Subject: Four-arm folding spray drone, ready for rotor units

Hello,

We supply drone builders who sell crop sprayers under their own names. They fit the rotor units, nozzles and battery themselves. From you we need everything else of a folding, four-rotor agricultural spray drone: airframe, tank, pump, flight electronics and wiring. We expect to take 2,000 a year.

It carries 20 litres (20 kg) of liquid and takes off at about 45 kg. Each rotor unit clamps onto the last 60 mm of a round arm end, 40 mm in diameter. It turns a 914 mm propeller and pulls up to 225 N. At 51.8 V it draws 27 A in the hover, 39 A in a climb and 76 A for a few seconds, through 6 mm bullet contacts. The battery is a 14-cell pack, 92 x 152 mm and 225 mm tall, weighing 7.3 kg. Two 8 mm nozzle hoses need 5 litres a minute in all, at 3 bar.

As delivered, without rotor units, nozzles and battery, the drone should weigh no more than 12.5 kg. Opened out it may cover 1,300 x 1,300 mm. Folded, it has to fit a vehicle bay 850 mm long, 600 mm wide and 700 mm high.

One person works with it at the edge of a field. Folding and opening it, taking the tank out for rinsing and changing the battery must all go without tools. Vibration must never undo an arm that has been locked for flight.

It lives outdoors in sun, dust and crop chemicals, and is hosed down after work. It must survive a level landing at twice its take-off weight, and stand safely with a full tank on ground that slopes 10 degrees.

Please send us your proposal, with anything that you would still want to test.

Regards

## Design

**What the brief loads**

- Hover takes 45 × 9.81 / 4 = 110 N a rotor; the arms are sized for the full 225 N.
- A landing at twice the weight puts 2 × 45 × 9.81 / 4 = 221 N on each leg.
- With 1.5 A for pump and electronics, the battery gives 110 A in the hover, 158 A in a climb and 306 A at peak.

**1. Arms long enough for the propellers, yet short when folded**

The rotors stand 1,106 mm apart, which leaves 192 mm between 914 mm propellers. In plan the rear propellers pass about 40 mm from the tail cover's corners. Arms 60 mm shorter would put them over it.

Each tube ends 525 mm from its hinge pin. Folding down fails, since the front pins are only 367 mm above the floor. So the arms fold sideways through 135 degrees and lie along the body. On a level frame they would collide: front and rear pins are only 376 mm apart. I slope the frame 11 degrees, nose down, and keep the arms level. The rear arms then lie 67 mm above the front ones, and a 40 mm tube passes a 56 mm lock with 19 mm to spare.

The tubes are carbon fibre, 40 x 36 mm. At the socket's mouth they see 225 N × 398 mm = 90 N m, or 41 MPa.

**2. A ring round the tank**

A tank hung under a closed frame is the simple layout. This one is 419 mm tall with its floor 131 mm up. Frame (56 mm) and electronics (about 130 mm) on top of it would pass the 700 mm limit. Instead the frame is a ring with an opening of 276 x 296 mm, and the tank drops through until its shoulder rests on four rubber pads.

The side beams are 6061-T6 box tube, 50 x 30 x 3 mm; the cross members are 50 x 20 x 2 mm. Full thrust bends a beam with 111 N m, about 22 MPa. Welding would soften the tube, so the corners have tongues that enter it, squared by spring pins and clamped by M5 screws. A tongue carries up to 100 N m. The weakest section, where M4 threads enter the cross member's tongue, reaches 75 MPa. A front corner is the rear one of its side turned over, so two kinds serve all four places.

**3. A lock that keeps thrust off the hinge pin**

At the hinge, thrust makes 225 N × 500 mm = 112 N m. A lever latch beside the hinge closes faster, but leaves this vertical moment to the pin: over a 16 mm lug that is more than 7 kN on small bushes. I choose a collar that slides over both halves of the hinge, screws onto the inner one (M50 x 2) and draws the outer one home. If it took the whole moment alone, its thinnest loaded section would see 20 MPa.

Eighteen ratchet teeth in its nose meet two spring leaves, which must be pinched before the collar turns back. Four M5 screws hold the hinge to the corner; the most loaded one sees about 1.6 kN. The hinge has a 20 mm bore, so the rotor leads run inside the arm. Folded, each tube snaps into an acetal clip on the beam.

**4. Landing loads past the plastic**

Each skid is one bent 22 x 1.5 mm tube of 6061. Where its feet touch the ground, they reach at most 90 mm, in plan, from the mouths of their leg mounts. So 221 N bends a leg with at most 20 N m, or 43 MPa at the mount. Forged brackets inside the trays carry the die-cast leg mounts to the frame's corner screws. The tray floor is only clamped between mount and bracket.

**5. Tank and liquid**

The tank is rotationally moulded HDPE with 3 mm walls, which suits a closed, faceted shape at this volume. Two latches under the beams turn by hand into pockets in its flanks. The hose pulls out of a self-sealing elbow, and the tank lifts out. The filler has a strainer and a vented cap. A bought diaphragm pump rated 5 l/min at 3 bar hangs on rubber buffers under the nose.

**6. Battery and current**

The pack stands behind the tank in a folded aluminium cradle, between eight guide rails with 0.3 mm of play, under a 500 N hook-and-loop strap. The bought socket bears 160 A continuously and 320 A for ten seconds. Pump and electronics have their own fuses. The arm feeds have none, since a blown one would bring a four-rotor craft down.

**7. Keeping washing water out**

Moulded trays and covers close nose and tail on foam gaskets. A wall beside and behind the battery bay separates it from the power board. The rear tray has drains at its low points, the nose tray only along its middle; its side pockets still need theirs.

**How the pieces are made**

- Beams, cross members: sawn box tube, drilled in a jig, anodised.
- Corners: sawn from an extrusion and milled.
- Brackets: forged; one forging serves left and right.
- Hinge stubs, sockets, collars: turned and milled. Leaves: stamped spring steel.
- Leg mounts: die-cast A380, with draft. Skids: bent soft, then aged and powder coated.
- Trays, guide: moulded glass-filled nylon, parted on the rim or under the flange; slanting holes are drilled afterwards. Covers: moulded PC-ABS.
- Caps: moulded polypropylene, with threads cut on the lathe.
- Cradle: laser-cut and folded. Gaskets: die-cut.
- Bought: arm tubes, pins, bushes, pump, hose and fittings, avionics, battery socket, strap and screws.

**Order of assembly**

1. Join beams and corners, then the cross members and leg brackets.
2. Fit the pump and camera to the nose tray; screw both trays on.
3. Fit the cradle and strap, then skids and crossbar.
4. Screw on the hinge stubs, pin the arms, slide the collars on, and rivet the leaves. The rivet heads then keep a loose collar on its arm.
5. Fit the boards, draw the leads through beams and arms, then fit the avionics.
6. Close the covers, and screw the battery guide in.
7. Lower the tank, fit and turn the latches, and push the hose in.

For service, the covers come off with screws from above, and the pump's nuts are reached from below.

**Check against the brief**

- 2,000 a year: about 8 a working day; cycle times have still to be set against that.
- 20 litres: about 22 litres brimful, an estimate; to be tested by filling.
- 40 mm clamp, 60 mm long: met, 423 mm of tube are free. 914 mm propellers: met, 192 mm apart.
- 225 N a rotor: up to 75 MPa by calculation, against a yield of 240; fatigue at the threads needs its own sum, proof load to be tested.
- Current: met at the socket in the hover, 110 of 160 A. A long climb has only 2 A to spare, and none at 51 V: it needs a bigger socket. The power board's heating is to be tested.
- Battery: fits with 0.3 mm at each rail; the pack's tolerance is to be asked.
- 5 l/min at 3 bar: the pump's rating, less losses not yet calculated; to be tested through the hoses.
- Mass: met, 11 kg estimated against 12.5; to be weighed.
- Opened: met, 1,170 x 1,170 mm of 1,300. Folded: met as delivered, about 750 x 510 x 615 mm in 850 x 600 x 700; with rotor units on, to be tested. Their blades must fold, and they may reach 73 mm outboard of the arm's axis.
- No tools: met; collars, latches, hose and strap work by hand.
- Locks against vibration: to be tested; a collar can back off by up to one tooth, 0.11 mm, which is enough to lose its pull, so it needs a spring washer under its lip.
- Landing: up to 43 MPa in the legs, doubled if one skid takes it all, against the same 240; mounts and brackets still lack a sum, drop test to follow.
- 10 degree slope: met. With the weight about 400 mm up and a half track of 157 mm, it tips at 21 degrees.
- Sun, dust, chemicals and hosing: to be tested.

Weak spots that stay open:

- Each collar needs about seven turns, slower than a lever.
- Tightened by hand to 5 N m, a collar pulls with only 5 / (0.2 × 0.05) = 500 N. That resists 12 N m, so at the hover's 55 the hinge faces already open slightly and the collar works as a sleeve. Stiffness and wear are to be worked out and tested.
- The pack's centre lies only 4 mm inside the cradle's rear edge; only the rails and the strap keep it upright, so the cradle's floor must reach further back.
- The clips should let go at 40 to 70 N, an estimate. Folding with rotor units fitted has to be tried.

design.py (build123d, millimetres) builds the pieces and their assembly, and ends with product, the parts list, where each made piece names the folder of its shop programs. Its other words: bodies: what moves as one, the first standing still; joins: how the copies of a body hold; joints: a tree, each at 0 in the pose drawn; after: joints that move first; holds_by: the pair that keeps a setting, or hand, or load; stops: copies that meet at the end of a range; couples: gears, screws, belts and cables; followers: pushed along until they touch; order: each copy with the way it comes from, and how far; show: about six seconds of the product at work; comes_out: pulls right out; flexes: a piece that bends as the hinge; in_place: wound, tied or threaded where it sits; limbs: a latch, tab or flap that bends as part of its piece; carries: the load of its use; yearly: how many are made in a year; spec: the ratings, loads, sizes and flows of such a product; turn: leaves its place by turning; drives: what moves each axis; tools: tool points with their payload; harnesses: wires and cables with their ends, holds and runs, cut to length. Part 1 of 4:

FILE: design.py
"""Four-arm folding spray drone, as shipped: without rotor units, nozzles and battery.

The nose points to -x and the right side is +y. Frame, shells and tank share one
datum: the floor under the middle of the four arm ends.
"""
import functools
import math

from build123d import *


def sin(degrees):
    return math.sin(math.radians(degrees))


def cos(degrees):
    return math.cos(math.radians(degrees))


def tan(degrees):
    return math.tan(math.radians(degrees))


SIDES = LEFT, RIGHT = -1, 1
ENDS = FRONT, REAR = -1, 1
QUARTERS = {"front left": (FRONT, LEFT), "front right": (FRONT, RIGHT), "rear left": (REAR, LEFT), "rear right": (REAR, RIGHT)}
UP = (Align.CENTER, Align.CENTER, Align.MIN)
DOWN = (Align.CENTER, Align.CENTER, Align.MAX)
FAR = 600
DRAFT = 1
GATE_LAND = 1  # a flat on which the gate is trimmed
CLEARANCE = {3: 3.4, 4: 4.5, 5: 5.5}
PITCH = {3: 0.5, 4: 0.7, 5: 0.8}

# Ring frame: two beams and two cross members on the tongues of four corners
SLOPE = 11
FRAME_Z = 401
FRAME = Plane((0, 0, FRAME_Z), x_dir=(cos(SLOPE), 0, sin(SLOPE)), z_dir=(-sin(SLOPE), 0, cos(SLOPE)))
RING_X, RING_Y = 138, 148  # half the opening for the tank
BEAM_H, BEAM_W, BEAM_WALL, BEAM_GAP = 50, 30, 3, 2
CROSS_W, CROSS_WALL, CROSS_HALF = 20, 2, 126
CROSS_MITRE = 4  # its ends close on the tank's side, and clear the tongues' roots
CROSS_RISE = 29.5  # its middle over the frame's
CROSS_X = RING_X + CROSS_W
CORNER_H, CORNER_WALL, CORNER_FACE, CORNER_R = 56, 10, 10, 4
VOID_R, ROOT_R, CROSS_ROOT_R = 3, 2, 1  # in a corner's hollow, round its tongues' roots, and under the cross member's wall
FACE_IN, FACE_OUT = 35, 45  # the arm's seat, each way from the arm's axis
TONGUE_PLAY, TONGUE_LEAD, TONGUE_CHAMFER = 1.5, 1, 2  # the play takes the scatter and the corner radii of stock tube
BEAM_TONGUE_H, CROSS_TONGUE_H = (BEAM_H - 2 * wall - TONGUE_PLAY for wall in (BEAM_WALL, CROSS_WALL))
BEAM_TONGUE_T, CROSS_TONGUE_T = 9, 8
BEAM_TONGUE, CROSS_TONGUE = 45, 40
BEAM_DOWELS, CROSS_DOWELS, JOINT_ROWS = (104, 128), (94, 118), (-14, 14)  # along each tube; a screw stands over and under each pin
DOWEL_D, DOWEL_L = 6, 10  # spring pins square each joint and keep it from slipping
BEAM_SCREWS = [(u, w) for u in BEAM_DOWELS for w in JOINT_ROWS]
CROSS_SCREWS = [(y, z) for y in CROSS_DOWELS for z in JOINT_ROWS]
TONGUE_POST = (CROSS_X - CROSS_WALL - CROSS_TONGUE_T / 2, 106)  # upright M4 for trays and cover
WING_SCREWS = (27, -33)  # M4 under the arm's seat
TAP_DEPTH, DRILL_DEPTH = 13, 17
BEAM_WINDOW, TRAY_WINDOW, WINDOW_H, WINDOW_R = 15, 24, 38, 7  # cable ways

# Arms, measured outward from the seat on the corner
ARM_ANGLE = 45
SEAT_R = 245
TUBE_D, TUBE_BORE, TUBE_FROM, TUBE_L = 40, 36, 66, 496  # seat for 40 mm rotor clamps
PIN_AT, PIN_OFF, PIN_D, PIN_L, PIN_FIT = 37, 16, 6, 28, 0.02
FOLD = 180 - ARM_ANGLE
KNUCKLE_R, KNUCKLE_BLEND, KNUCKLE_ROOM = 6.5, 6.5, 11.5
LUG_H, BUSH_D, BUSH_L, BUSH_FLANGE, BUSH_T, LUG_PLAY = 16, 8, 8, 12, 1, 0.2
CABLE_BORE, SPIGOT_D, SPIGOT_L, SPIGOT_PLAY = 20, 24, 4, 0.06
LOCK_THREAD, LOCK_PITCH, LOCK_LENGTH, RELIEF_D, RELIEF_W = 50, 2, 15, 47, 4
LOCK_PLAY = 0.2  # off the stub's pitch diameter, for the anodising of both threads
LOCK_BORE = LOCK_THREAD - LOCK_PITCH
HEAD_D, HEAD_L = LOCK_BORE - 0.1, 16
STUB_SCREW_R, STUB_SCREW_ANGLES, STUB_SCREW_SEAT, STUB_COUNTERBORE = 17, (85, 135, 225, 275), 26, 9
SOCKET_D, SOCKET_END = 44, 139
BOND_GAP, SOCKET_MOUTH, SHOULDER_EDGE = 0.35, 34, 0.3  # glass beads in the epoxy centre the tube in the anodised bore
RIVET_AT, RIVET_D, RIVET_HOLE, RIVET_HEAD = 131.2, 3.2, 3.3, (6.5, 1.3)  # through catch, socket and tube; the heads keep the collar on
COLLAR_D, COLLAR_FROM, COLLAR_STEP, COLLAR_NOSE_D, COLLAR_END = 56, 0.5, 57, 50, 64
COLLAR_LIP_D, COLLAR_THREAD_L, COLLAR_TRAVEL = 44.6, 18, 64
LIP_LEAD, LEAD_ANGLE, COLLAR_KNURL = 0.4, 20, (8, 50)
TEETH, TOOTH_L, TOOTH_ROOT, TOOTH_RAMP, TOOTH_R = 18, 2, 23.5, 30, 1  # a ratchet inside the collar's nose
CATCH_T, CATCH_W, CATCH_SEAT, CATCH_PLAY = 0.8, 7, 21.1, 0.1  # two leaves click into it, and are pinched to unscrew it
CATCH_TIP, CATCH_TIP_W, CATCH_TAPER, CATCH_END = COLLAR_END - TOOTH_L + 0.3, 2.4, (3, 10), SOCKET_END - 1
CATCH_ROOT, CATCH_ANGLE, CATCH_R, CATCH_SLOT_FROM, CATCH_SLOT_W = 124, 1.8, 10, 60, CATCH_W + 2 * CATCH_PLAY
ORING_AT, ORING_BORE, ORING_CORD, ORING_GROOVE = 57.5, 42, 1.5, 2  # greased
LEAD_IN = 0.5
POLE_PITCH = 10.9  # XT90 contacts
SEAL_AT, GRIP_AT, BUNG_T, BUNDLE_D, GRIP_BORE = 2, 380, 10, 10.5, 7  # foam rings that hold the wires
FOAM_BITE = 1  # by which foam is oversize against each face that it grips
SEAT_XY = SEAT_R * cos(ARM_ANGLE)
ARM_RISE = SEAT_XY * tan(SLOPE)
FOLDED_Y = (SEAT_R + PIN_AT + PIN_OFF) * sin(ARM_ANGLE) + PIN_OFF

# Clips for the folded arms
CLIP_X = {FRONT: -31, REAR: 56}
CLIP_W, CLIP_T, CLIP_MOUTH, CLIP_FOOT, CLIP_SCREWS = 16, 3.9, 33, (-3, 49), (10, 38)
CLIP_LIP, CLIP_TIP = 12, 15.5  # the mouth's narrowest place and the end of its lead-in, from the tube's axis
CLIP_WEBS = [(CLIP_FOOT[0], (-19.5, -11)), (26, (-14.5, 14.6))]  # from the foot to the ring
CLIP_JAWS = {"long": (-17, -11, 7.4), "short": (-13.5, 15, 8.3)}  # root on the ring, and the degrees that it springs
CLIP_REACH = FOLDED_Y - RING_Y - BEAM_W
CLIP_ACCESS, RIVET_NUT_HEAD = 8.5, (9, 1)

# Skids: corners of the centre line as (x, height over the foot's centre line)
SKID_D, SKID_WALL = 22, 1.5
SKID_R = 50  # one radius for all bends
TRACK, SPLAY, RAKE = 314, 8, 20
SKID_CORNERS = [(-312, 76), (-272, 0), (-140, 0), (-49, 91), (110, 91), (201, 0), (387, 0)]
MOUNT_D, MOUNT_L, MOUNT_FLANGE_D, MOUNT_FLANGE_T = 27, 52, 48, 6
MOUNT_FLOOR, MOUNT_PLAY, MOUNT_BOLT_AT, MOUNT_THROAT = 11, 0.4, 36, 18  # the play takes a powder-coated tube
MOUNT_SCREWS, MOUNT_SCREW_R = {FRONT: (0, 142, -142), REAR: (45, 120, -120, -45)}, 19
# Inside the trays, a bracket carries each leg mount to the screws of a frame corner
BRACKET_Y, BRACKET_W, BRACKET_WEB, BRACKET_R = TONGUE_POST[1], 38, 4.5, 2
BRACKET_WALL, BRACKET_FOOT, BRACKET_HEEL, BRACKET_HEAD, BRACKET_BOSS = 6, 7, 2, 16, 9
BRACKET_PULL, BRACKET_DRAFT, BRACKET_TAPER = 30, 3, 0.4  # the dies open at a slant, so that back and sole are flat as forged
BRACKET_TOE, BRACKET_KNEE, BRACKET_TIE = {FRONT: 251, REAR: 268}, (200, 418), (232, 409, 5)
BAR_D, BAR_Z, BAR_FLAT = 16, 191, 20
CLAMP_L, CLAMP_WALL, CLAMP_EAR, CLAMP_BOLT_AT = 48, 2.5, 32, 23
CLAMP_SLIT, CLAMP_TOE = 4.4, 4  # only the ears' toes bear on the bar, so the bolt goes on to close the ring
CLAMP_PLAY = 0.3  # slides over the powder coat until it is drawn shut
BAR_END, BAR_DRAIN = 8.5, 3

# Tank: facets as (point, bearing, elevation) of the outward normal
TANK_WALL, TANK_R = 3, 9
PAD, PAD_AT = (40, 18, 4), 60
TANK_PLAY = 1  # to each of four rubber guide pads, for the moulding's scatter
TANK_X, TANK_Y = RING_X - PAD[2] - TANK_PLAY, RING_Y - PAD[2] - TANK_PLAY
# Under each beam, behind the front clip, a latch turns into a pocket of the tank's flank
LATCH_U, LATCH_REACH, LATCH_W, LATCH_T, LATCH_LEAD, LATCH_OPEN = -37, 50, 16, 4.3, 1.5, 121
LATCH_GRIP, LATCH_GRIP_W, LATCH_GRIP_H, LATCH_TAIL = (7.5, 30), 3.5, 12, 6
LATCH_SLEEVE, LATCH_WASHER = (6, 4.2, 4), (12, 4.3, 1)
LATCH_HUB, LATCH_PLAY, LATCH_CORD, LATCH_GLAND = 12.5, 0.2, 1.5, (9.8, 1.15)  # an O-ring under the washer keeps it where it is set
POCKET_R, POCKET_H, POCKET_PLAY, POCKET_BLEND = 53, 16, 0.5, 2
POCKET_EDGE = 4.5  # rounded so that the wall stays even, and so it runs out just below the beam
TANK_TOP, TANK_FLOOR, SHOULDER_Y = 550, 131, 176
TANK_FLANK = ((0, TANK_Y, 400), 86, -22)
TANK_SHOULDER = [
    ((-120, 0, 346), 180, -10), ((TANK_X + 1, 0, 0), 0, 0), ((0, SHOULDER_Y, 0), 90, 0), ((0, 0, TANK_TOP), 0, 90),
    ((0, SHOULDER_Y, 487), 96, 60), ((-97, SHOULDER_Y, 0), 145, 0), ((85, SHOULDER_Y, 0), 60, 0),
    ((-97, SHOULDER_Y, 477), 135, 47), ((-151, 0, 524), 180, 57), ((90, 0, TANK_TOP), 0, 74),
    (FRAME.offset(BEAM_H / 2 + PAD[2]).origin, 0, SLOPE - 90)]
TANK_BELLY = [
    ((-119, 0, 346), 180, -10), ((TANK_X, 0, 0), 0, 0), ((0, TANK_Y, 0), 90, 0), TANK_FLANK,
    ((0, 0, TANK_FLOOR), 90, -86), ((52, 0, TANK_FLOOR), 0, -67), ((-114, TANK_Y, 0), 145, 0),
    (FRAME.offset(50).origin, 180, 90 - SLOPE)]
TANK_BUMPER = [((-TANK_X, 0, 0), 180, 0), ((-90, 0, 0), 0, 0), ((0, 45, 0), 90, 0), ((0, 0, 398), 0, 90), ((0, 0, 366), 0, -90)]
GROOVE_R, GROOVE_DEPTH, GROOVE_Z, GROOVE_BEND = 3, 1.5, 268, 18
GROOVE_LINE = [(-130, GROOVE_Z), (68, GROOVE_Z), (132, 420)]
GROOVE_UPRIGHTS = (-8, 24)
FILLER = Location((8, 0, TANK_TOP), (-12, 0, 0))
NECK_D, NECK_H, NECK_BLEND = 104, 46, 6
NECK_MOUTH, NECK_R = 80, 4.5
NECK_PITCH, RIDGE_H, RIDGE_CREST, RIDGE_FLANK, RIDGE_FROM, RIDGE_PLAY = 5, 1.6, 1.7, 15, 6, 0.3  # thread of both necks
CAP_RELIEF = (3, 8)
CAP_D, CAP_SKIRT_D, CAP_H, CAP_SKIRT_H, CAP_TOP = 113, 111, 36, 14, 3
CAP_RIBS, CAP_RIB_D, CAP_RIB_W, CAP_RIB_RISE, CAP_RIB_BEVEL = 6, 126, 16, 3, 3.5
SEAL_T, SEAL_GRIP, CAP_SEAL_BORE = 3, 1.6, 86
FILLER_GAP, OUTLET_GAP = 2, 2.5  # the sponge and the solid gasket, as squeezed by hand
VENT_STEM, VENT_D, VENT_HOLE, VENT_CIRCLE = 3, 16, 2, 10
BASKET_H, BASKET_WALL, BASKET_RIM_D, BASKET_SLOT, BASKET_PITCH = 45, 1.5, 84.5, 1.2, 4
OUTLET_X, OUTLET_Z, OUTLET_D, OUTLET_MOUTH = -21, 109, 36, 20
SUMP_Z, SUMP_D = 125, 48
OUTLET_CAP_D, OUTLET_CAP_H, OUTLET_RIBS, OUTLET_BOSS_D, OUTLET_BOSS_H = 44, 19, 8, 20, 12
PORT_D, PORT_PITCH, PORT_L = 13.16, 1.337, 7  # G1/4
SIEVE_D, SIEVE_T, SIEVE_SLOT, SIEVE_PITCH = 24, 0.5, 0.8, 2

# Nose: plan of the right half, and the tray's keel as (x, height over the frame's middle plane)
TRAY_WALL, COVER_WALL, GASKET_T, GASKET_GAP, SHELL_PLAY = 3, 2, 2, 1.4, 0.3
RIM = CORNER_H / 2
LIP_GASKET_W, LIP_GASKET_T, LIP_GAP = 5, 3, 1.8
SEAM_T, SEAM_GAP, SEAM_W = 1.5, 1, 4.5  # gaskets on the rear corners and under the battery guide, free and squeezed
DRAIN_D, DRAINS = 3, {FRONT: [(-339, 0), (-246, 0)], REAR: [(180, -130), (180, 130)]}
NOSE_PLAN = [(-281, 125), (-373, 40)]
NOSE_KEEL = [(-130, -RIM - TRAY_WALL), (-253, -RIM - TRAY_WALL), (-259, -51), (-390, -51)]
# canopy sections: x, height of the crown, the crease (y, z), the valley (y, z), height at the wing tip
CANOPY_ROWS = [
    (-385, 351, (50, 346), (72, 338), 310), (-354, 385, (50, 378), (74, 369), 330), (-322, 418, (50, 405), (80, 392), 348),
    (-288, 447, (50, 430), (88, 407), 362), (-256, 470, (50, 454), (94, 416), 385), (-224, 488, (50, 473), (100, 427), 402),
    (-192, 503, (50, 489), (103, 441), 408), (-158, 515, (50, 504), (105, 452), 409), (-124, 525, (50, 516), (106, 460), 410)]
CANOPY_HALF, CANOPY_BACK_LEAN = 215, 10
CANOPY_SCOOP = [((-208, 0, 400), 0, -3), ((-277, 0, 400), 180, -3), ((-206, 141, 397), 288, -33)]
CANOPY_POST, CANOPY_SCREW_X = (-278, 85, 379), -167  # the top of the tray's post; the other screws go into the leg brackets
WELL_FOOT_H = 8  # the canopy's rear wells reach below its rim, and stand on the leg brackets
NOSE_RIB_Y, NOSE_RIB_X, RIB_T = CANOPY_POST[1], -251, 2

# Tail: plan of the right half, the tray's keel as (x, z), and the cover's roof
TAIL_PLAN = [(329, 80), (271, 140)]
TAIL_RIM, TAIL_BEVEL_Z, TAIL_BEVEL = 440, 471, 35
RAMP_FROM = (220, 385)  # the rear legs stand on this ramp
TAIL_KEEL = [(130, RAMP_FROM[1]), RAMP_FROM, (RAMP_FROM[0] + 56, RAMP_FROM[1] + 56 * tan(RAKE)), (340, 408)]
TAIL_ROOF = [((264, 0, 502), 0, 80), ((319, 0, 492), 0, 42), ((0, 90, 502), 90, 70)]
BAY_X, BAY_Y, BAY_SEAT = (161.2, 257), 80, 500
PACK, PACK_PLAY = (92, 152), 0.3  # a 14-cell 22 Ah pack on end, and its play to each rail
GUIDE_WALL, GUIDE_FOOT, GUIDE_TOP, GUIDE_FALL, GUIDE_FLANGE_X, GUIDE_FLANGE_Y = 2.5, 420, 506, 1.5, 265, 95
GUIDE_SCREWS, RAIL_X, RAIL_Y, RAIL_W = [(149, 50), (250, 91)], (170, 245), 50, 3
COAMING_X, COAMING_Y = 260, 83
BAY_R = 6  # the rear corners of the coaming, and of the guide in it
CRADLE_X, CRADLE_Z, CRADLE_T, CRADLE_R = (140, 213), 267, 2, 2
CRADLE_TOP, CRADLE_EAR, CRADLE_SCREWS, BATTERY_PAD_Y = 402, (219, 386), (167, 211), 67
STRAP_X, STRAP_W, STRAP_T, STRAP_BUCKLE = 189, 25, 1.5, (31, 14, 4)  # holds the pack down on the cradle's floor
SLOT_W, SLOT_PITCH, SLOT_L, SLOT_ROWS = 12, 25, 55, (306, 367)
FLOOR_SLOT_L = 112
TAIL_POST = (317, 26, 462)
POST_FOOT, POST_FOOT_Z = 9, 423  # fills the wedge where a post meets a leaning wall
INLET_AT, INLET_SIZE, INLET_H, INLET_SCREWS = (237, -122, 464), (36, 16), 27, [(-27, -9.5), (27, -9.5)]
INLET_BACK, INLET_BACK_Y = (30, 26, 22), 6  # the shell round its contacts
INLET_FLANGE, INLET_SEAL_W, INLET_SEAL_T = (63, 28, 3), 4, 4
INLET_WEB = 8  # ties each of its two posts to the tray's wall
INLET_LAND = [((208, 0, 472), 180, -6), ((268, 0, 472), 0, -6), ((0, -110, 472), 90, -20), ((0, 0, 472), 0, -90)]
POST_D, WELL_D, INSERT_L = {3: 8, 4: 9.5}, 9, {3: 6, 4: 8}

# Pump and plumbing, along and across the sloping frame
PUMP_AT, PUMP_D, PUMP_PORT_RISE = (-220, 0, -85), 56, 17
PUMP_LUG_REACH, PUMP_LUG_R, PUMP_LUG_BLEND = 36.5, 4, 25
PUMP_FEET = [(u, y) for u in (-32, 32) for y in (-42, 40)]  # clear of the body, so that the nuts come off from below
PUMP_FOOT_W, PUMP_FOOT_T = 14, 3
BUFFER_D, BUFFER_H, BUFFER_STUD = 15, 15, 10
PUMP_INLET, PUMP_OUTLET, PORT_DEPTH = 50, -50, 16
RISER_U, TEE_U = -146, -301
HOSE_D, HOSE_BORE, HOSE_R, HOSE_X = 12, 8, 36, -94
RISER_D, RISER_SEAT, RISER_L, RISER_SHOULDER = 18, 10, 28, 14
ELBOW_D, ELBOW_AXIS, ELBOW_REACH, ELBOW_INSERT, ELBOW_BORE = 21, 17.5, 30, 23, 8.4
GLAND_AT, GLAND_D, GLAND_THREAD, GLAND_FLATS, PUMP_CABLE_D = (-173, 23), 12, 8, 15, 5.6
GROMMET_AT, GROMMET_D = (-290, 50), 10  # for the lead of the flow meter, which comes with the nozzles

# Electronics
SIGNAL_AT, SIGNAL_SIZE = (-212, 0, 348), (54, 130, 1.6)
SIGNAL_HOLES = [(x, y) for x in (-22, 22) for y in (-60, 60)]
POWER_AT, POWER_SIZE = (288, 0, 417), (45, 118, 2)
POWER_HOLES = [(x, y) for x in (-16, 16) for y in (-27, 27)]
LEAD_PADS_Y, LEAD_PITCH, LEAD_BORE = -16, 18, 6.6
BOARD_R, BOARD_HOLE = 3, 3.2
VOLTS, PUMP_AMPS, NOSE_AMPS, LOGIC_AMPS = 51.8, 1.2, 0.3, 0.75
ROTOR_AMPS, CLIMB_AMPS, PEAK_AMPS = 27, 39, 76
LOGIC_VOLTS = 12
STANDOFF_L, MAST_L, STANDOFF_FLATS, STANDOFF_THREAD = 50, 60, 5.5, 6
DECK_X, DECK_T = (-62, 50), 2
DECK_Z = SIGNAL_AT[2] + SIGNAL_SIZE[2] + STANDOFF_L
CONTROLLER_AT, CONTROLLER_SIZE, CONTROLLER_PAD_T = (-22, 24), (72, 52, 17), 3
RECEIVER_AT, RECEIVER_SIZE, RECEIVER_SCREWS = (-28, -31), (46, 36, 13), [(-16, 0), (16, 0)]
AERIAL_AT, AERIAL_D, AERIAL_H, AERIAL_SCREWS = (6, 0), 50, 14, [(16, -31), (16, 31)]
LINK_AERIAL, LINK_AT, LINK_DROP, LINK_TAPE = (44, 10, 1), 72, 42, 12  # on the chin's walls, below deck and frame
EAR_T = 2
TIE_MOUNT, TIE_SADDLE, TIE_X, TIE_Z = (19, 19, 1.6), 4.6, 238, 430
NOSE_LEAN, CHIN_LEAN, CAMERA_DROP, CAMERA_BODY, LENS_D = 19, 4, 42, 24, 15
LENS_CORD, LENS_SEAL = 2, 1.6  # the O-ring, free and squeezed
CAMERA_SCREW = (-330, 19, 305)


def frame_z(x, w=0):
    """Height at x of the plane that lies w over the frame's middle plane."""
    return FRAME_Z + x * tan(SLOPE) + w / cos(SLOPE)


def on_seat(across, out=0):
    """Plan position of a point on the rear right arm's seat; across counts toward the beam."""
    return ((SEAT_R + out) * cos(ARM_ANGLE) - across * sin(ARM_ANGLE), (SEAT_R + out) * sin(ARM_ANGLE) + across * cos(ARM_ANGLE))


WING_TIP, SEAT_END = on_seat(FACE_IN), on_seat(-FACE_OUT)
WING_ROOT = (RING_X, WING_TIP[1] - WING_TIP[0] + RING_X)
CORNER_PLAN = [(RING_X, CROSS_HALF), (SEAT_END[0] - SEAT_END[1] + CROSS_HALF, CROSS_HALF), SEAT_END, WING_TIP, WING_ROOT]
CROSS_TOP = {end: FRAME_Z + end * CROSS_RISE + BEAM_H / 2 for end in ENDS}
CROSS_BOTTOM = {end: CROSS_TOP[end] - BEAM_H for end in ENDS}


# ---------------------------------------------------------------- shapes that several pieces use

def inset(points, by):
    """An anticlockwise polygon with each edge moved inward by its own distance."""
    by = by if isinstance(by, list) else [by] * len(points)
    lines = []
    for (x0, y0), (x1, y1), distance in zip(points, points[1:] + points[:1], by):
        length = math.hypot(x1 - x0, y1 - y0)
        a, b = (y0 - y1) / length, (x1 - x0) / length
        lines.append((a, b, a * x0 + b * y0 + distance))
    return [((c * e - b * f) / (a * e - b * d), (a * f - c * d) / (a * e - b * d))
            for (a, b, c), (d, e, f) in zip(lines[-1:] + lines, lines)]


def oblong(x0, x1, y0, y1):
    return [(x0, y0), (x1, y0), (x1, y1), (x0, y1)]


def both_sides(half):
    """A whole plan from its right half, which runs from tail to nose."""
    return half + [(x, -y) for x, y in reversed(half)]


def leans_round(back, sides, front):
    """A lean for each edge of such a plan."""
    return [*sides, front, *reversed(sides), back]


def meet(*planes):
    """The point that three planes share; each is (normal, distance from the origin)."""
    (a, p), (b, q), (c, r) = planes
    return (b.cross(c) * p + c.cross(a) * q + a.cross(b) * r) / a.dot(b.cross(c))


def walls(plan, height, levels, lean, wall=0):
    """A prism whose sides pass through plan at height(x) and lean inward toward the second level."""
    lean = lean if isinstance(lean, list) else [lean] * len(plan)
    rim = [Vector(x, y, height(x)) for x, y in plan]
    sides = []
    for start, end, angle in zip(rim, rim[1:] + rim[:1], lean):
        along = (end - start).normalized()
        out = along.cross(Vector(0, 0, 1)).normalized()
        normal = out * cos(angle) + out.cross(along) * math.copysign(1, levels[1] - levels[0]) * sin(angle)
        sides.append((normal, normal.dot(start) - wall))
    up = Vector(height(0) - height(1), 0, 1)
    return Solid.make_loft([Wire.make_polygon([meet(a, b, (up, height(0) + level)) for a, b in zip(sides[-1:] + sides, sides)]) for level in levels], ruled=True)


def facet(point, bearing, elevation):
    return Plane(point, z_dir=(cos(elevation) * cos(bearing), cos(elevation) * sin(bearing), sin(elevation)))


def faceted(facets, wall=0, radius=0, mirrored=True):
    """The block that lies behind all facets, wall further in, with its edges rounded."""
    planes = [facet(*row) for row in facets]
    if mirrored:
        planes += [facet((x, -y, z), -bearing, elevation) for (x, y, z), bearing, elevation in facets if bearing % 180]
    with BuildPart() as block:
        with Locations((0, 0, FRAME_Z)):
            Box(2 * FAR, 2 * FAR, 2 * FAR)
        for plane in planes:
            split(bisect_by=plane.offset(-(radius or wall)), keep=Keep.BOTTOM)
        if radius:
            offset(amount=radius - wall)
    return block.part


def above_keel(keel, wall=0):
    """All that lies over a keel line, which runs toward +x."""
    with BuildPart() as room:
        with BuildSketch(Plane.XZ) as side:
            Polygon(*inset(keel + [(keel[-1][0], FAR), (keel[0][0], FAR)], wall), align=None)
            fillet(side.vertices().sort_by(Axis.X)[2:-2], 5)
        extrude(amount=FAR / 2, both=True)
    return room.part


def tapered(x, y, z0, z1, d, draft=DRAFT):
    """An upright pin of diameter d at z0 that widens by its draft toward z1."""
    return Solid.make_cone(d / 2, d / 2 + abs(z1 - z0) * tan(draft), abs(z1 - z0), Plane((x, y, z0), z_dir=(0, 0, z1 - z0)))


def rod(d, start, way, length):
    return Solid.make_cylinder(d / 2, length, Plane(start, z_dir=way))


def turned(profile, axis=Axis.Z):
    """A solid of revolution from (diameter, place along the axis)."""
    with BuildPart() as body:
        with BuildSketch(Plane.XZ):
            Polygon(*[(d / 2, at) if axis == Axis.Z else (at, d / 2) for d, at in profile], align=None)
        revolve(axis=axis)
    return body.part


# ---------------------------------------------------------------- outer forms

NOSE_OUTLINE = both_sides([(-x, y) for x, y in (WING_ROOT, WING_TIP, SEAT_END)] + NOSE_PLAN)
TAIL_OUTLINE = both_sides(TAIL_PLAN + [(sum(SEAT_END) - TAIL_PLAN[1][1], TAIL_PLAN[1][1]), WING_TIP, WING_ROOT])
TUB_OUTLINE = both_sides(TAIL_PLAN + [(RING_X, TAIL_PLAN[1][1])])


def canopy_section(x, crown, crease, valley, tip, sink):
    """A cambered crown, two steep flanks and two aprons; sink moves the three inward."""
    half = [(CANOPY_HALF, 280), (CANOPY_HALF, tip), valley, crease]
    corners = inset(half + [(0, crown)] + [(-y, z) for y, z in reversed(half)], [0, *reversed(sink), *sink, 0, 0])
    p = [Vector(x, y, z) for y, z in corners]
    with BuildLine() as outline:
        ThreePointArc(p[3], p[4], p[5])
        for foot, edge, dip, top in (p[:4], p[:4:-1]):
            before, after = dip + (edge - dip).normalized() * 8, dip + (top - dip).normalized() * 8
            Polyline(foot, edge, before)
            Bezier(before, dip, after)
            Line(after, top)
        Line(p[0], p[-1])
    return outline.wire()


@functools.cache
def canopy_form(wall=0):
    sections = []
    for k, row in enumerate(CANOPY_ROWS):
        a, b = CANOPY_ROWS[max(k - 1, 0)], CANOPY_ROWS[min(k + 1, len(CANOPY_ROWS) - 1)]
        climbs = [(b[1] - a[1]), (b[2][1] - a[2][1]) * 0.8, (b[3][1] - a[3][1])]
        sections.append(canopy_section(*row, [wall * math.hypot(1, climb / (b[0] - a[0])) for climb in climbs]))
    with BuildPart() as form:
        add(Solid.make_loft(sections))
        add(walls(NOSE_OUTLINE, lambda x: frame_z(x, RIM), (-10 - wall, 125), leans_round(2, (2, 2, 2, 3), 3), wall), mode=Mode.INTERSECT)
        split(bisect_by=facet((-RING_X - 0.5, 0, frame_z(-RING_X, RIM)), 0, CANOPY_BACK_LEAN).offset(-wall), keep=Keep.BOTTOM)
        add(faceted(CANOPY_SCOOP, -wall, mirrored=False), mode=Mode.SUBTRACT)
        add(faceted(CANOPY_SCOOP, -wall, mirrored=False).mirror(Plane.XZ), mode=Mode.SUBTRACT)
        split(bisect_by=FRAME.offset(RIM + GASKET_GAP - wall / 2), keep=Keep.TOP)
    return form.part


@functools.cache
def nose_tray_form(wall=0):
    with BuildPart() as form:
        add(walls(NOSE_OUTLINE, lambda x: frame_z(x, RIM), (10 * bool(wall), -90), leans_round(2, (2, 2, 2, CHIN_LEAN), NOSE_LEAN), wall))
        fillet([e for e in form.edges() if e.center().X < -260 and abs((e % 0).Z) > 0.8], 7 - wall)
        add(above_keel([(x, frame_z(x, w)) for x, w in reversed(NOSE_KEEL)], wall), mode=Mode.INTERSECT)
    return form.part


@functools.cache
def rear_tray_form(wall=0):
    with BuildPart() as form:
        add(walls(TUB_OUTLINE, lambda x: TAIL_RIM, (wall, -70), leans_round(8, (6, DRAFT), DRAFT), wall))
        fillet([e for e in form.edges() if e.center().X > 200 and abs((e % 0).Z) > 0.8], 6 - wall)
        add(above_keel(TAIL_KEEL, wall), mode=Mode.INTERSECT)
    return form.part


@functools.cache
def rear_cover_form(wall=0):
    bevel_plan = both_sides(TAIL_OUTLINE[:3] + [on_seat(150)])
    with BuildPart() as form:
        add(walls(TAIL_OUTLINE, lambda x: TAIL_RIM, (GASKET_GAP - wall, 80), 1.5, wall))
        fillet([e for e in form.edges() if e.center().X > 250 and abs((e % 0).Z) > 0.8], 6 - wall)
        add(walls(bevel_plan, lambda x: TAIL_BEVEL_Z, (-40, 45), TAIL_BEVEL, wall), mode=Mode.INTERSECT)
        add(faceted(TAIL_ROOF, wall, 8), mode=Mode.INTERSECT)
        add(faceted([((0, 0, BAY_SEAT - SEAM_GAP), 0, -90), ((GUIDE_FLANGE_X + 0.5, 0, BAY_SEAT), 0, -20)], -wall), mode=Mode.SUBTRACT)
        add(faceted(INLET_LAND, -wall, mirrored=False), mode=Mode.SUBTRACT)
    return form.part


def on_flank(x, z, out=0):
    """The point of the tank's right flank at x and z, moved out along its normal."""
    flank = facet(*TANK_FLANK)
    y = flank.origin.Y - (flank.z_dir.X * (x - flank.origin.X) + flank.z_dir.Z * (z - flank.origin.Z)) / flank.z_dir.Y
    return Vector(x, y, z) + flank.z_dir * out


def tank_grooves(wall):
    with BuildPart() as grooves:
        with BuildLine() as path:
            FilletPolyline(*[on_flank(x, z, GROOVE_R - GROOVE_DEPTH) for x, z in GROOVE_LINE], radius=GROOVE_BEND)
        with BuildSketch(Plane(path.line @ 0, z_dir=path.line % 0)):
            Circle(GROOVE_R + wall)
        sweep()
        for x in GROOVE_UPRIGHTS:
            foot, top = (on_flank(x, z, GROOVE_R - GROOVE_DEPTH) for z in (GROOVE_Z, GROOVE_LINE[-1][1] - 10))
            add(rod(2 * (GROOVE_R + wall) - 0.4, foot, top - foot, (top - foot).length))
    return grooves.part


def neck_thread(d, half_turns, play=0):
    """The right-hand ridge of a neck whose mouth lies on z = 0; with play, the groove in its cap."""
    root, crest, half = d / 2 - 0.2, d / 2 + RIDGE_H + play, RIDGE_CREST / 2 + play
    foot = half + (crest - root) * tan(RIDGE_FLANK)
    with BuildPart() as ridge:
        with BuildSketch(Plane.XZ):
            Polygon((root, -foot), (crest, -half), (crest, half), (root, foot), align=None)
        sweep(path=Edge.make_helix(NECK_PITCH, NECK_PITCH / 2, d / 2), is_frenet=True)
    return [ridge.part.moved(Location((0, 0, -RIDGE_FROM - k * NECK_PITCH / 2), (0, 0, 90 + 180 * k))) for k in half_turns]


def neck(d, half_turns, wall):
    with BuildPart() as spout:
        with Locations((0, 0, -wall)):
            Cylinder(d / 2 - wall, NECK_H + 20, align=DOWN)
        fillet(spout.edges().sort_by(Axis.Z)[-1], NECK_R - wall)
        if half_turns and not wall:
            add(neck_thread(d, range(1, half_turns + 1)))
    return spout.part


def latch_place(side):
    """On a beam's underside: z points down, and x at the tank."""
    return Plane(FRAME.from_local_coords((LATCH_U, side * (RING_Y + BEAM_W / 2), -BEAM_H / 2)), x_dir=(0, -side, 0), z_dir=-FRAME.z_dir).location


def latch_pocket(wall):
    with BuildPart() as pocket:
        with Locations((0, 0, LATCH_T + POCKET_PLAY + wall)):
            Cylinder(POCKET_R + wall, POCKET_H + 2 * wall, rotation=(0, 0, 180), align=DOWN)
        fillet(pocket.edges().filter_by(GeomType.CIRCLE), POCKET_BLEND + wall)
    return pocket.part


@functools.cache
def tank_form(wall=0):
    with BuildPart() as form:
        add(faceted(TANK_BELLY, wall, TANK_R))
        for shape, blend in ((faceted(TANK_SHOULDER, wall, TANK_R), 1), (faceted(TANK_BUMPER, wall, TANK_R), 1),
                             (neck(SUMP_D, 0, wall).moved(Location((OUTLET_X, 0, SUMP_Z), (180, 0, 0))), 1),
                             (neck(OUTLET_D, 3, wall).moved(Location((OUTLET_X, 0, OUTLET_Z), (180, 0, 0))), 1),
                             (neck(NECK_D, 4, wall).moved(FILLER * Pos(0, 0, NECK_H)), NECK_BLEND)):
            add(shape)
            fillet(form.edges(Select.NEW), blend + wall)
        add([latch_pocket(wall).moved(latch_place(side)) for side in SIDES], mode=Mode.SUBTRACT)
        fillet(form.edges(Select.NEW), POCKET_EDGE - wall)
        add(tank_grooves(wall), mode=Mode.SUBTRACT)
        add(tank_grooves(wall).mirror(Plane.XZ), mode=Mode.SUBTRACT)
    return form.part


# ---------------------------------------------------------------- where the pieces lie

def facing(point, way):
    """A place whose z axis points along way."""
    return Plane(point, z_dir=way).location


def spot(place, x=0, y=0, z=0):
    return (place * Pos(x, y, z)).position


def heading(place, x=0, y=0, z=0):
    return spot(place, x, y, z) - place.position


def corner_place(end):
    """A front corner is the rear corner of its side, turned over."""
    return Location((0, 0, FRAME_Z), (0, 180 * (end == FRONT), 0))


def arm_place(end, side):
    """On the arm's seat: x along the arm, y toward the side to which it folds."""
    return Plane((end * SEAT_XY, side * SEAT_XY, FRAME_Z + end * ARM_RISE), x_dir=(end, side, 0), z_dir=(0, 0, end * side)).location


def clip_place(end, side):
    return Plane((CLIP_X[end], side * (RING_Y + BEAM_W), FRAME_Z + end * ARM_RISE), x_dir=(0, side, 0), z_dir=(-end * side, 0, 0)).location


def clip_holes(side):
    return [facing(spot(clip_place(end, side), y=y), (0, side, 0)) for end in ENDS for y in CLIP_SCREWS]


def stub_holes():
    return [(STUB_SCREW_R * cos(a), STUB_SCREW_R * sin(a)) for a in STUB_SCREW_ANGLES]


def wing_holes(end, side):
    """On a corner's underside, pointing down."""
    return [facing((end * x, side * y, frame_z(end * x, -RIM)), -FRAME.z_dir) for x, y in (on_seat(across, end - CORNER_FACE / 2) for across in WING_SCREWS)]


def corner_holes(side):
    """The tapped holes of a corner: (thread, mouth, way in, blind)."""
    centred = Pos(0, 0, -FRAME_Z)
    seat = centred * arm_place(REAR, side)
    holes = [(5, spot(seat, 0, y, z), heading(seat, -1), False) for y, z in stub_holes()]
    holes += [(5, spot(centred * FRAME.location, u, side * (RING_Y + BEAM_WALL), w), Vector(0, side, 0), False) for u, w in BEAM_SCREWS]
    holes += [(5, Vector(CROSS_X - CROSS_WALL, side * y, CROSS_RISE + z), Vector(-1, 0, 0), False) for y, z in CROSS_SCREWS]
    for end in ENDS:
        holes.append((4, Vector(TONGUE_POST[0], side * TONGUE_POST[1], CROSS_RISE + end * CROSS_TONGUE_H / 2), Vector(0, 0, -end), True))
        for hole in wing_holes(end, side):
            hole = corner_place(end).inverse() * hole
            holes.append((4, hole.position, heading(hole, z=-1), True))
    return holes


def corner_dowels(side):
    """The pin holes of a corner: (mouth, way in)."""
    return ([(spot(Pos(0, 0, -FRAME_Z) * FRAME.location, u, side * (RING_Y + BEAM_WALL)), Vector(0, side, 0)) for u in BEAM_DOWELS]
            + [(Vector(CROSS_X - CROSS_WALL, side * y, CROSS_RISE), Vector(-1, 0, 0)) for y in CROSS_DOWELS])


def cross_holes(end, side, spots):
    """On a cross member's outer face, pointing out."""
    return [corner_place(end) * Location((CROSS_X, side * y, CROSS_RISE + z), (0, 90, 0)) for y, z in spots]


def skid_place(side):
    return Location((0, side * TRACK / 2, SKID_D / 2), (side * SPLAY, 0, 0))


def leg_axis(end, side):
    x, z = SKID_CORNERS[0 if end == FRONT else -1]
    return Axis(spot(skid_place(side), x, 0, z), heading(skid_place(side), -end * sin(RAKE), 0, cos(RAKE)))


LEG_SEATS = {FRONT: FRAME.offset(-RIM - TRAY_WALL), REAR: facet((RAMP_FROM[0], 0, RAMP_FROM[1]), 180, 90 - RAKE)}


def on_leg(end, side, plane):
    leg = leg_axis(end, side)
    return leg.position + leg.direction * ((plane.origin - leg.position).dot(plane.z_dir) / leg.direction.dot(plane.z_dir))


def along_leg(end, side, point, toward):
    up = leg_axis(end, side).direction
    return Plane(point, x_dir=toward - up * toward.dot(up), z_dir=up).location


def mount_place(end, side):
    return along_leg(end, side, on_leg(end, side, LEG_SEATS[end]), LEG_SEATS[end].z_dir)


def mount_seat(end):
    """The face of a leg mount that lies on the tray, in the mount's own frame."""
    return Rot(0, leg_axis(end, RIGHT).direction.get_angle(LEG_SEATS[end].z_dir), 0)


def flange_holes(end):
    stretch = 1 / heading(mount_seat(end), z=1).Z
    return [mount_seat(end) * Pos(MOUNT_SCREW_R * cos(angle) * stretch, MOUNT_SCREW_R * sin(angle)) for angle in MOUNT_SCREWS[end]]


def mount_holes(end, side):
    return [mount_place(end, side) * hole for hole in flange_holes(end)]


def bracket_place(side):
    return Pos(0, side * BRACKET_Y, 0)


def coaming_y(z):
    """Half the width of the rear tray's opening for the battery."""
    return COAMING_Y + (TAIL_RIM - z) * tan(DRAFT)


BRACKET_TOP = {end: CROSS_TOP[end] - CROSS_WALL for end in ENDS}
BRACKET_SOLE = RAMP_FROM[1] + TRAY_WALL + 0.5
CRADLE_SCREW_Z = BRACKET_SOLE + BRACKET_BOSS / 2


def cradle_holes(side, places=(*CRADLE_SCREWS, STRAP_X)):
    """On the coaming, pointing into the bay."""
    return [facet((x, side * coaming_y(CRADLE_SCREW_Z), CRADLE_SCREW_Z), -90 * side, -DRAFT).location for x in places]


MOUNT_BOLT_WAY = {FRONT: (0, 1, 0), REAR: (1, 0, 0)}
MOUNT_BOLT_SEAT = MOUNT_D / 2 + (MOUNT_L - MOUNT_BOLT_AT + 4) * tan(DRAFT)


def leg_bolt_place(end, side):
    """In the middle of the leg, pointing outboard."""
    way = heading(mount_place(end, side), *MOUNT_BOLT_WAY[end])
    return facing(spot(mount_place(end, side), z=-MOUNT_BOLT_AT), way * math.copysign(1, way.Y * side))


def clamp_place(side):
    return along_leg(FRONT, side, on_leg(FRONT, side, Plane.XY.offset(BAR_Z)), Vector(0, -side, 0))


BAR_EYE = spot(clamp_place(RIGHT), CLAMP_BOLT_AT)
BAR = Plane((BAR_EYE.X, 0, BAR_EYE.Z), x_dir=(0, 1, 0), z_dir=heading(clamp_place(RIGHT), y=-1)).location
CAP = FILLER * Pos(0, 0, NECK_H + FILLER_GAP)
OUTLET = Pos(OUTLET_X, 0, OUTLET_Z - OUTLET_GAP)
ELBOW = OUTLET * Location((0, 0, -CAP_TOP - OUTLET_BOSS_H), (0, 180, 0))
PUMP = FRAME.location * Pos(PUMP_AT)
PUMP_FOOT = -RIM - TRAY_WALL - BUFFER_H - PUMP_AT[2]
BUFFERS = [PUMP * Pos(u, y, PUMP_FOOT) for u, y in PUMP_FEET]
RISER = FRAME.location * Pos(RISER_U, 0, PUMP_AT[2] + PUMP_PORT_RISE)
TEE = FRAME.location * Pos(TEE_U, 0, PUMP_AT[2] + PUMP_PORT_RISE)
LEAD_HOLE = facing((*GLAND_AT, frame_z(GLAND_AT[0], -RIM - TRAY_WALL)), -FRAME.z_dir)
GROMMET = facing((*GROMMET_AT, frame_z(GROMMET_AT[0], NOSE_KEEL[-1][1])), -FRAME.z_dir)
NOSE_X = NOSE_PLAN[-1][0]
LENS = facet((NOSE_X + CAMERA_DROP * tan(NOSE_LEAN), 0, frame_z(NOSE_X, RIM) - CAMERA_DROP), 180, -NOSE_LEAN).location
CAMERA = Pos(CAMERA_SCREW[0], 0, CAMERA_SCREW[2])
DECK = Pos(SIGNAL_AT[0], 0, DECK_Z)
ON_DECK = DECK * Pos(0, 0, DECK_T)
CONTROLLER = ON_DECK * Pos(*CONTROLLER_AT, CONTROLLER_PAD_T)
RECEIVER = ON_DECK * Pos(*RECEIVER_AT)
AERIAL = ON_DECK * Pos(*AERIAL_AT, MAST_L)
DECK_HOLES = SIGNAL_HOLES + [(at[0] + x, at[1] + y) for at, holes in ((RECEIVER_AT, RECEIVER_SCREWS), (AERIAL_AT, AERIAL_SCREWS)) for x, y in holes]
PADS = [FRAME.location * Pos(end * PAD_AT, side * (RING_Y + PAD[1] / 2 + 1), BEAM_H / 2) for end in ENDS for side in SIDES]
GUIDE_PADS = [FRAME.location * Location((0, side * RING_Y, 12), (side * 90, 0, 0)) for side in SIDES]
GUIDE_PADS += [Location((end * RING_X, 0, CROSS_TOP[end] - 15), (0, -end * 90, 90)) for end in ENDS]
# On the coaming for the rear arms, and on the tray's right wall for the nose supply
TIE_MOUNTS = [facet((TIE_X, side * (coaming_y(TIE_Z) + TRAY_WALL), TIE_Z), 90 * side, DRAFT).location for side in SIDES]
TIE_MOUNTS.append(facet((TIE_X, TAIL_PLAN[1][1] - TRAY_WALL - (TAIL_RIM - TIE_Z) * tan(DRAFT), TIE_Z), -90, DRAFT).location)


def pair(x, y, z):
    return [Pos(x, side * y, z) for side in SIDES]


# Tops of the trays' posts, each with a brass insert
NOSE_SEATS = pair(*CANOPY_POST)
SIGNAL_SEATS = [Pos(SIGNAL_AT) * Pos(x, y) for x, y in SIGNAL_HOLES]
CAMERA_SEATS = pair(*CAMERA_SCREW)
TAIL_SEATS = pair(*TAIL_POST)
INLET_SEATS = [Pos(INLET_AT) * Pos(x, y) for x, y in INLET_SCREWS]
POWER_SEATS = [Pos(POWER_AT) * Pos(x, y) for x, y in POWER_HOLES]
POSTS = {FRONT: {4: NOSE_SEATS, 3: SIGNAL_SEATS + CAMERA_SEATS}, REAR: {4: TAIL_SEATS + INLET_SEATS, 3: POWER_SEATS}}
BRACKET_SEATS = pair(CANOPY_SCREW_X, BRACKET_Y, BRACKET_TOP[FRONT])
CANOPY_SEATS = BRACKET_SEATS + NOSE_SEATS
COVER_SEATS = pair(*TONGUE_POST, CROSS_TOP[REAR])
TRAY_SEATS = {end: pair(end * TONGUE_POST[0], TONGUE_POST[1], CROSS_BOTTOM[end]) for end in ENDS}
GUIDE_SEATS = [place for screw in GUIDE_SCREWS for place in pair(*screw, BAY_SEAT)]


# ---------------------------------------------------------------- ring frame

def corner_section(side):
    """The extrusion from which the corners are sawn."""
    y, x = RING_Y + BEAM_WALL, CROSS_X - CROSS_WALL
    tip_x, tip_y = RING_X - BEAM_TONGUE, CROSS_HALF - CROSS_TONGUE
    outline = [CORNER_PLAN[0], (x - CROSS_TONGUE_T, CROSS_HALF), (x - CROSS_TONGUE_T, tip_y), (x, tip_y), (x, CROSS_HALF), *CORNER_PLAN[1:],
               (RING_X, y + BEAM_TONGUE_T), (tip_x, y + BEAM_TONGUE_T), (tip_x, y), (RING_X, y)]
    with BuildSketch() as void:
        Polygon(*inset([*CORNER_PLAN[:3], (RING_X, sum(SEAT_END) - RING_X)], [CORNER_WALL, CORNER_WALL, CORNER_FACE, CORNER_WALL]), align=None)
        fillet(void.vertices(), VOID_R)
    with BuildSketch() as section:
        Polygon(*outline, align=None)
        chamfer([v for v in section.vertices() if v.X < tip_x + 1 or v.Y < tip_y + 1], TONGUE_LEAD)
        fillet(section.vertices().sort_by(Axis.Y)[-1], CORNER_R)
        for root, radius in ((outline[1], ROOT_R), (outline[4], CROSS_ROOT_R), (outline[-4], ROOT_R), (outline[-1], ROOT_R)):
            fillet(section.vertices().sort_by_distance(root)[0], radius)
        add(void.sketch, mode=Mode.SUBTRACT)
        if side == LEFT:
            mirror(about=Plane.XZ, mode=Mode.REPLACE)
    return section.sketch


def beam_shoulder(w):
    """How far along the beam the corner's wall stands at height w."""
    return (RING_X + w * sin(SLOPE)) / cos(SLOPE)


def tongue_tip(way):
    """How far along the beam the upper (way 1) or lower edge of its tongue ends."""
    return beam_shoulder(way * BEAM_TONGUE_H / 2) - BEAM_TONGUE / cos(SLOPE)


TONGUE_STEPS = {1: beam_shoulder(BEAM_TONGUE_H / 2), -1: beam_shoulder(-RIM)}
BEAM_WINDOW_Y = RING_Y + BEAM_WALL + BEAM_TONGUE_T + 0.5 + BEAM_WINDOW / 2
BEAM_WINDOW_END = beam_shoulder(WINDOW_H / 2) + CORNER_WALL + 1
TRAY_WINDOW_X = CROSS_X + 1 + TRAY_WINDOW / 2


def tongue_step(length, width):
    """What is milled off a tongue's edge, up to its shoulder on x = 0."""
    with BuildPart() as step:
        Box(2 * length, width, 16, align=(Align.MAX, Align.CENTER, Align.CENTER))
        fillet(step.edges().filter_by(Axis.Y), ROOT_R)
    return step.part

def corner(side):
    slope = Plane(origin=(0, 0, 0), x_dir=FRAME.x_dir, z_dir=FRAME.z_dir)
    seat = Pos(0, 0, -FRAME_Z) * arm_place(REAR, side)
    lead = (TONGUE_CHAMFER + 2) * math.sqrt(2)
    with BuildPart() as part:
        extrude(corner_section(side), amount=2 * CORNER_H, both=True)
        split(bisect_by=slope.offset(RIM), keep=Keep.BOTTOM)
        split(bisect_by=slope.offset(-RIM), keep=Keep.TOP)
        for way, shoulder in TONGUE_STEPS.items():
            with Locations(slope.location * Pos(shoulder - 0.02, side * RING_Y, way * (BEAM_TONGUE_H / 2 + 8))):
                add(tongue_step(BEAM_TONGUE, BEAM_W + 2 * ROOT_R), mode=Mode.SUBTRACT)
            with Locations(Location((TONGUE_POST[0], side * CROSS_HALF, CROSS_RISE + way * (CROSS_TONGUE_H / 2 + 8)), side * 90)):
                add(tongue_step(CROSS_TONGUE, CROSS_W), mode=Mode.SUBTRACT)
            with Locations(slope.location * Pos(tongue_tip(way) - 1, side * RING_Y, way * (BEAM_TONGUE_H / 2 + 1)),
                           Location((TONGUE_POST[0], side * (CROSS_HALF - CROSS_TONGUE - 1), CROSS_RISE + way * (CROSS_TONGUE_H / 2 + 1)), (0, 0, 90))):
                Box(lead, BEAM_W, lead, rotation=(0, 45, 0), mode=Mode.SUBTRACT)
        with BuildSketch(Plane((0, side * BEAM_WINDOW_Y, 0), x_dir=(0, 1, 0), z_dir=FRAME.x_dir).offset(BEAM_WINDOW_END)):
            RectangleRounded(BEAM_WINDOW, WINDOW_H, WINDOW_R)
        extrude(amount=-BEAM_TONGUE, mode=Mode.SUBTRACT)
        with BuildSketch(Plane((TRAY_WINDOW_X, side * CROSS_HALF, TRAY_WINDOW_X * tan(SLOPE)), x_dir=(1, 0, 0), z_dir=(0, side, 0))):
            RectangleRounded(TRAY_WINDOW, WINDOW_H, WINDOW_R)
        extrude(amount=CORNER_WALL + 1, mode=Mode.SUBTRACT)
        add(turned([(0, 0), (SPIGOT_D + 2 * LEAD_IN, 0), (SPIGOT_D, -LEAD_IN), (SPIGOT_D, -CORNER_FACE - 1), (0, -CORNER_FACE - 1)], Axis.X).moved(seat), mode=Mode.SUBTRACT)
        for d, mouth, way, blind in corner_holes(side):
            add(rod(d, mouth - way, way, 1 + (TAP_DEPTH if blind else CORNER_FACE + 1)), mode=Mode.SUBTRACT)
            if blind:
                add(rod(d - PITCH[d], mouth, way, DRILL_DEPTH), mode=Mode.SUBTRACT)
        add([rod(DOWEL_D, mouth, way, BEAM_TONGUE_T) for mouth, way in corner_dowels(side)], mode=Mode.SUBTRACT)
    return part.part


def make_left_corner():
    return corner(LEFT)


def make_right_corner():
    return corner(RIGHT)


BEAM_HALF = (RING_X - BEAM_GAP) / cos(SLOPE)
RIVET_NUT_HOLE = 6


def beam_place(side):
    return FRAME.location * Pos(0, side * (RING_Y + BEAM_W / 2), 0)


def beam_holes(side):
    """(diameter, mouth, way in): screws and pins in the inner wall, rivet nuts for the clips and the latch."""
    holes = [(CLEARANCE[5], Vector(end * u, -side * BEAM_W / 2, w), Vector(0, side, 0)) for end in ENDS for u, w in BEAM_SCREWS]
    holes += [(DOWEL_D, Vector(end * u, -side * BEAM_W / 2, 0), Vector(0, side, 0)) for end in ENDS for u in BEAM_DOWELS]
    nuts = [beam_place(side).inverse() * hole for hole in (*clip_holes(side), latch_place(side))]
    return holes + [(RIVET_NUT_HOLE, nut.position, heading(nut, z=-1)) for nut in nuts]


def beam(side):
    with BuildPart() as part:
        with BuildSketch(Plane.YZ):
            Rectangle(BEAM_W, BEAM_H)
            Rectangle(BEAM_W - 2 * BEAM_WALL, BEAM_H - 2 * BEAM_WALL, mode=Mode.SUBTRACT)
        extrude(amount=BEAM_HALF + BEAM_H, both=True)
        for end in ENDS:
            split(bisect_by=Plane((end * BEAM_HALF, 0, 0), z_dir=(end * cos(SLOPE), 0, -end * sin(SLOPE))), keep=Keep.BOTTOM)
        add([rod(d, mouth, way, 2 * BEAM_WALL) for d, mouth, way in beam_holes(side)], mode=Mode.SUBTRACT)
    return part.part


def make_left_beam():
    return beam(LEFT)


def make_right_beam():
    return beam(RIGHT)


def cross_member_holes():
    holes = [(CLEARANCE[5], Vector(CROSS_W / 2, side * y, z), Vector(-1, 0, 0)) for side in SIDES for y, z in CROSS_SCREWS]
    holes += [(DOWEL_D, Vector(CROSS_W / 2, side * y, 0), Vector(-1, 0, 0)) for side in SIDES for y in CROSS_DOWELS]
    return holes + [(CLEARANCE[4], Vector(TONGUE_POST[0] - CROSS_X + CROSS_W / 2, side * TONGUE_POST[1], way * BEAM_H / 2), Vector(0, 0, -way))
                    for side in SIDES for way in (-1, 1)]


def make_cross_member():
    with BuildPart() as part:
        with BuildSketch(Plane.XZ):
            Rectangle(CROSS_W, BEAM_H)
            Rectangle(CROSS_W - 2 * CROSS_WALL, BEAM_H - 2 * CROSS_WALL, mode=Mode.SUBTRACT)
        extrude(amount=CROSS_HALF, both=True)
        for side in SIDES:
            split(bisect_by=facet((-CROSS_W / 2, side * CROSS_HALF, 0), side * (90 - CROSS_MITRE), 0), keep=Keep.BOTTOM)
        add([rod(d, mouth, way, 2 * CROSS_WALL) for d, mouth, way in cross_member_holes()], mode=Mode.SUBTRACT)
    return part.part


# ---------------------------------------------------------------- folding arms

def knuckle_outline(way):
    """The end of the stub (way -1) or socket (1), seen along the pin: open stop, knuckle and folded stop."""
    reach, back = LOCK_THREAD, 3 * LOCK_THREAD
    bevel = (180 - FOLD) / 2
    with BuildSketch() as outline:
        with Locations((PIN_AT, PIN_OFF)):
            Polygon(*[(0, 0), (0, -reach), (way * back, -reach), (way * back, back * tan(bevel))][::way], align=None)
            Circle(KNUCKLE_R)
        fillet([v for v in outline.vertices() if abs(math.hypot(v.X - PIN_AT, v.Y - PIN_OFF) - KNUCKLE_R) < 0.01 and way * (v.X - PIN_AT) > -0.01], KNUCKLE_BLEND)
    return outline.sketch


FORK_GAP = LUG_H + 2 * BUSH_T + LUG_PLAY
THREAD_LEAD = 1.5
# (diameter, place along the arm)
STUB_PROFILE = [
    (SPIGOT_D - SPIGOT_PLAY - 2 * LEAD_IN, -SPIGOT_L), (SPIGOT_D - SPIGOT_PLAY, LEAD_IN - SPIGOT_L), (SPIGOT_D - SPIGOT_PLAY, 0),
    (LOCK_THREAD - 2 * THREAD_LEAD, 0), (LOCK_THREAD, THREAD_LEAD), (LOCK_THREAD, LOCK_LENGTH - 1), (HEAD_D, LOCK_LENGTH),
    (RELIEF_D, LOCK_LENGTH), (RELIEF_D, LOCK_LENGTH + RELIEF_W), (HEAD_D, LOCK_LENGTH + RELIEF_W), (HEAD_D, PIN_AT + KNUCKLE_R + 0.5)]
SOCKET_FROM, SHOULDER_AT = PIN_AT - KNUCKLE_R - 0.5, PIN_AT + HEAD_L
SOCKET_PROFILE = [(SOCKET_D - 2 * LEAD_IN, SOCKET_END), (SOCKET_D, SOCKET_END - 3 * LEAD_IN), (SOCKET_D, SHOULDER_AT),
                  (HEAD_D - 2 * SHOULDER_EDGE, SHOULDER_AT), (HEAD_D, SHOULDER_AT - SHOULDER_EDGE), (HEAD_D, SOCKET_FROM)]
SOCKET_BORE = [(TUBE_D + BOND_GAP + 2 * LEAD_IN, SOCKET_END), (TUBE_D + BOND_GAP, SOCKET_END - LEAD_IN), (TUBE_D + BOND_GAP, TUBE_FROM),
               (SOCKET_MOUTH, TUBE_FROM), (CABLE_BORE, SHOULDER_AT)]
COLLAR_PROFILE = [(COLLAR_D - 2 * LEAD_IN, COLLAR_FROM), (COLLAR_D, COLLAR_FROM + LEAD_IN), (COLLAR_D, COLLAR_STEP - 1), (COLLAR_D - 2, COLLAR_STEP),
                  (COLLAR_NOSE_D, COLLAR_STEP), (COLLAR_NOSE_D, COLLAR_END - LEAD_IN), (COLLAR_NOSE_D - 2 * LEAD_IN, COLLAR_END)]


def make_hinge_stub():
    with BuildPart() as part:
        add(turned([(CABLE_BORE, -SPIGOT_L), *STUB_PROFILE, (CABLE_BORE, STUB_PROFILE[-1][1])], Axis.X))
        extrude(knuckle_outline(-1), amount=LOCK_THREAD, both=True, mode=Mode.INTERSECT)
        with Locations((PIN_AT, PIN_OFF)):
            Box(2 * KNUCKLE_ROOM, 2 * PIN_OFF, FORK_GAP, mode=Mode.SUBTRACT)
            Cylinder((PIN_D - PIN_FIT) / 2, LOCK_THREAD, mode=Mode.SUBTRACT)
        with Locations(Plane.YZ.offset(PIN_AT + KNUCKLE_R)):
            with Locations(*stub_holes()):
                CounterBoreHole(CLEARANCE[5] / 2, STUB_COUNTERBORE / 2, PIN_AT + KNUCKLE_R - STUB_SCREW_SEAT)
    return part.part


def make_arm_socket():
    with BuildPart() as part:
        add(turned([*SOCKET_PROFILE, (CABLE_BORE, SOCKET_FROM), *reversed(SOCKET_BORE)], Axis.X))
        with BuildSketch(Plane.YZ.offset(ORING_AT)):
            Circle(SOCKET_D)
            Circle(ORING_BORE / 2, mode=Mode.SUBTRACT)
        extrude(amount=ORING_GROOVE / 2, both=True, mode=Mode.SUBTRACT)
        extrude(knuckle_outline(1), amount=LOCK_THREAD, both=True, mode=Mode.INTERSECT)
        with Locations(*[(PIN_AT, PIN_OFF, way * (LUG_H + HEAD_D) / 2) for way in (-1, 1)]):
            Cylinder(KNUCKLE_ROOM, HEAD_D, mode=Mode.SUBTRACT)
        with Locations(*[facing((PIN_AT, PIN_OFF, way * LUG_H / 2), (0, 0, way)) for way in (-1, 1)]):
            CounterSinkHole(BUSH_D / 2, BUSH_D / 2 + BUSH_T, LUG_H, counter_sink_angle=90)
        for way in (-1, 1):
            with BuildSketch(Plane.XY.offset(way * CATCH_SEAT)):
                with Locations((SOCKET_END, 0)):
                    SlotOverall(2 * (SOCKET_END - CATCH_SLOT_FROM), CATCH_SLOT_W)
            extrude(amount=way * SOCKET_D, mode=Mode.SUBTRACT)
        with Locations((RIVET_AT, 0)):
            Hole(RIVET_HOLE / 2)
    return part.part


RELIEF_END, RELIEF_BORE = COLLAR_FROM + COLLAR_THREAD_L + RELIEF_W, LOCK_THREAD + LEAD_IN
COLLAR_LIP = [(COLLAR_LIP_D, SHOULDER_AT + LIP_LEAD / tan(LEAD_ANGLE)), (COLLAR_LIP_D + 2 * LIP_LEAD, SHOULDER_AT), (LOCK_BORE, SHOULDER_AT)]
# One gap of the ratchet, seen from the arm's end: the steep flank bars unscrewing
TOOTH_FLANK, TOOTH_RISE = CATCH_TIP_W / 2 + CATCH_PLAY, 5
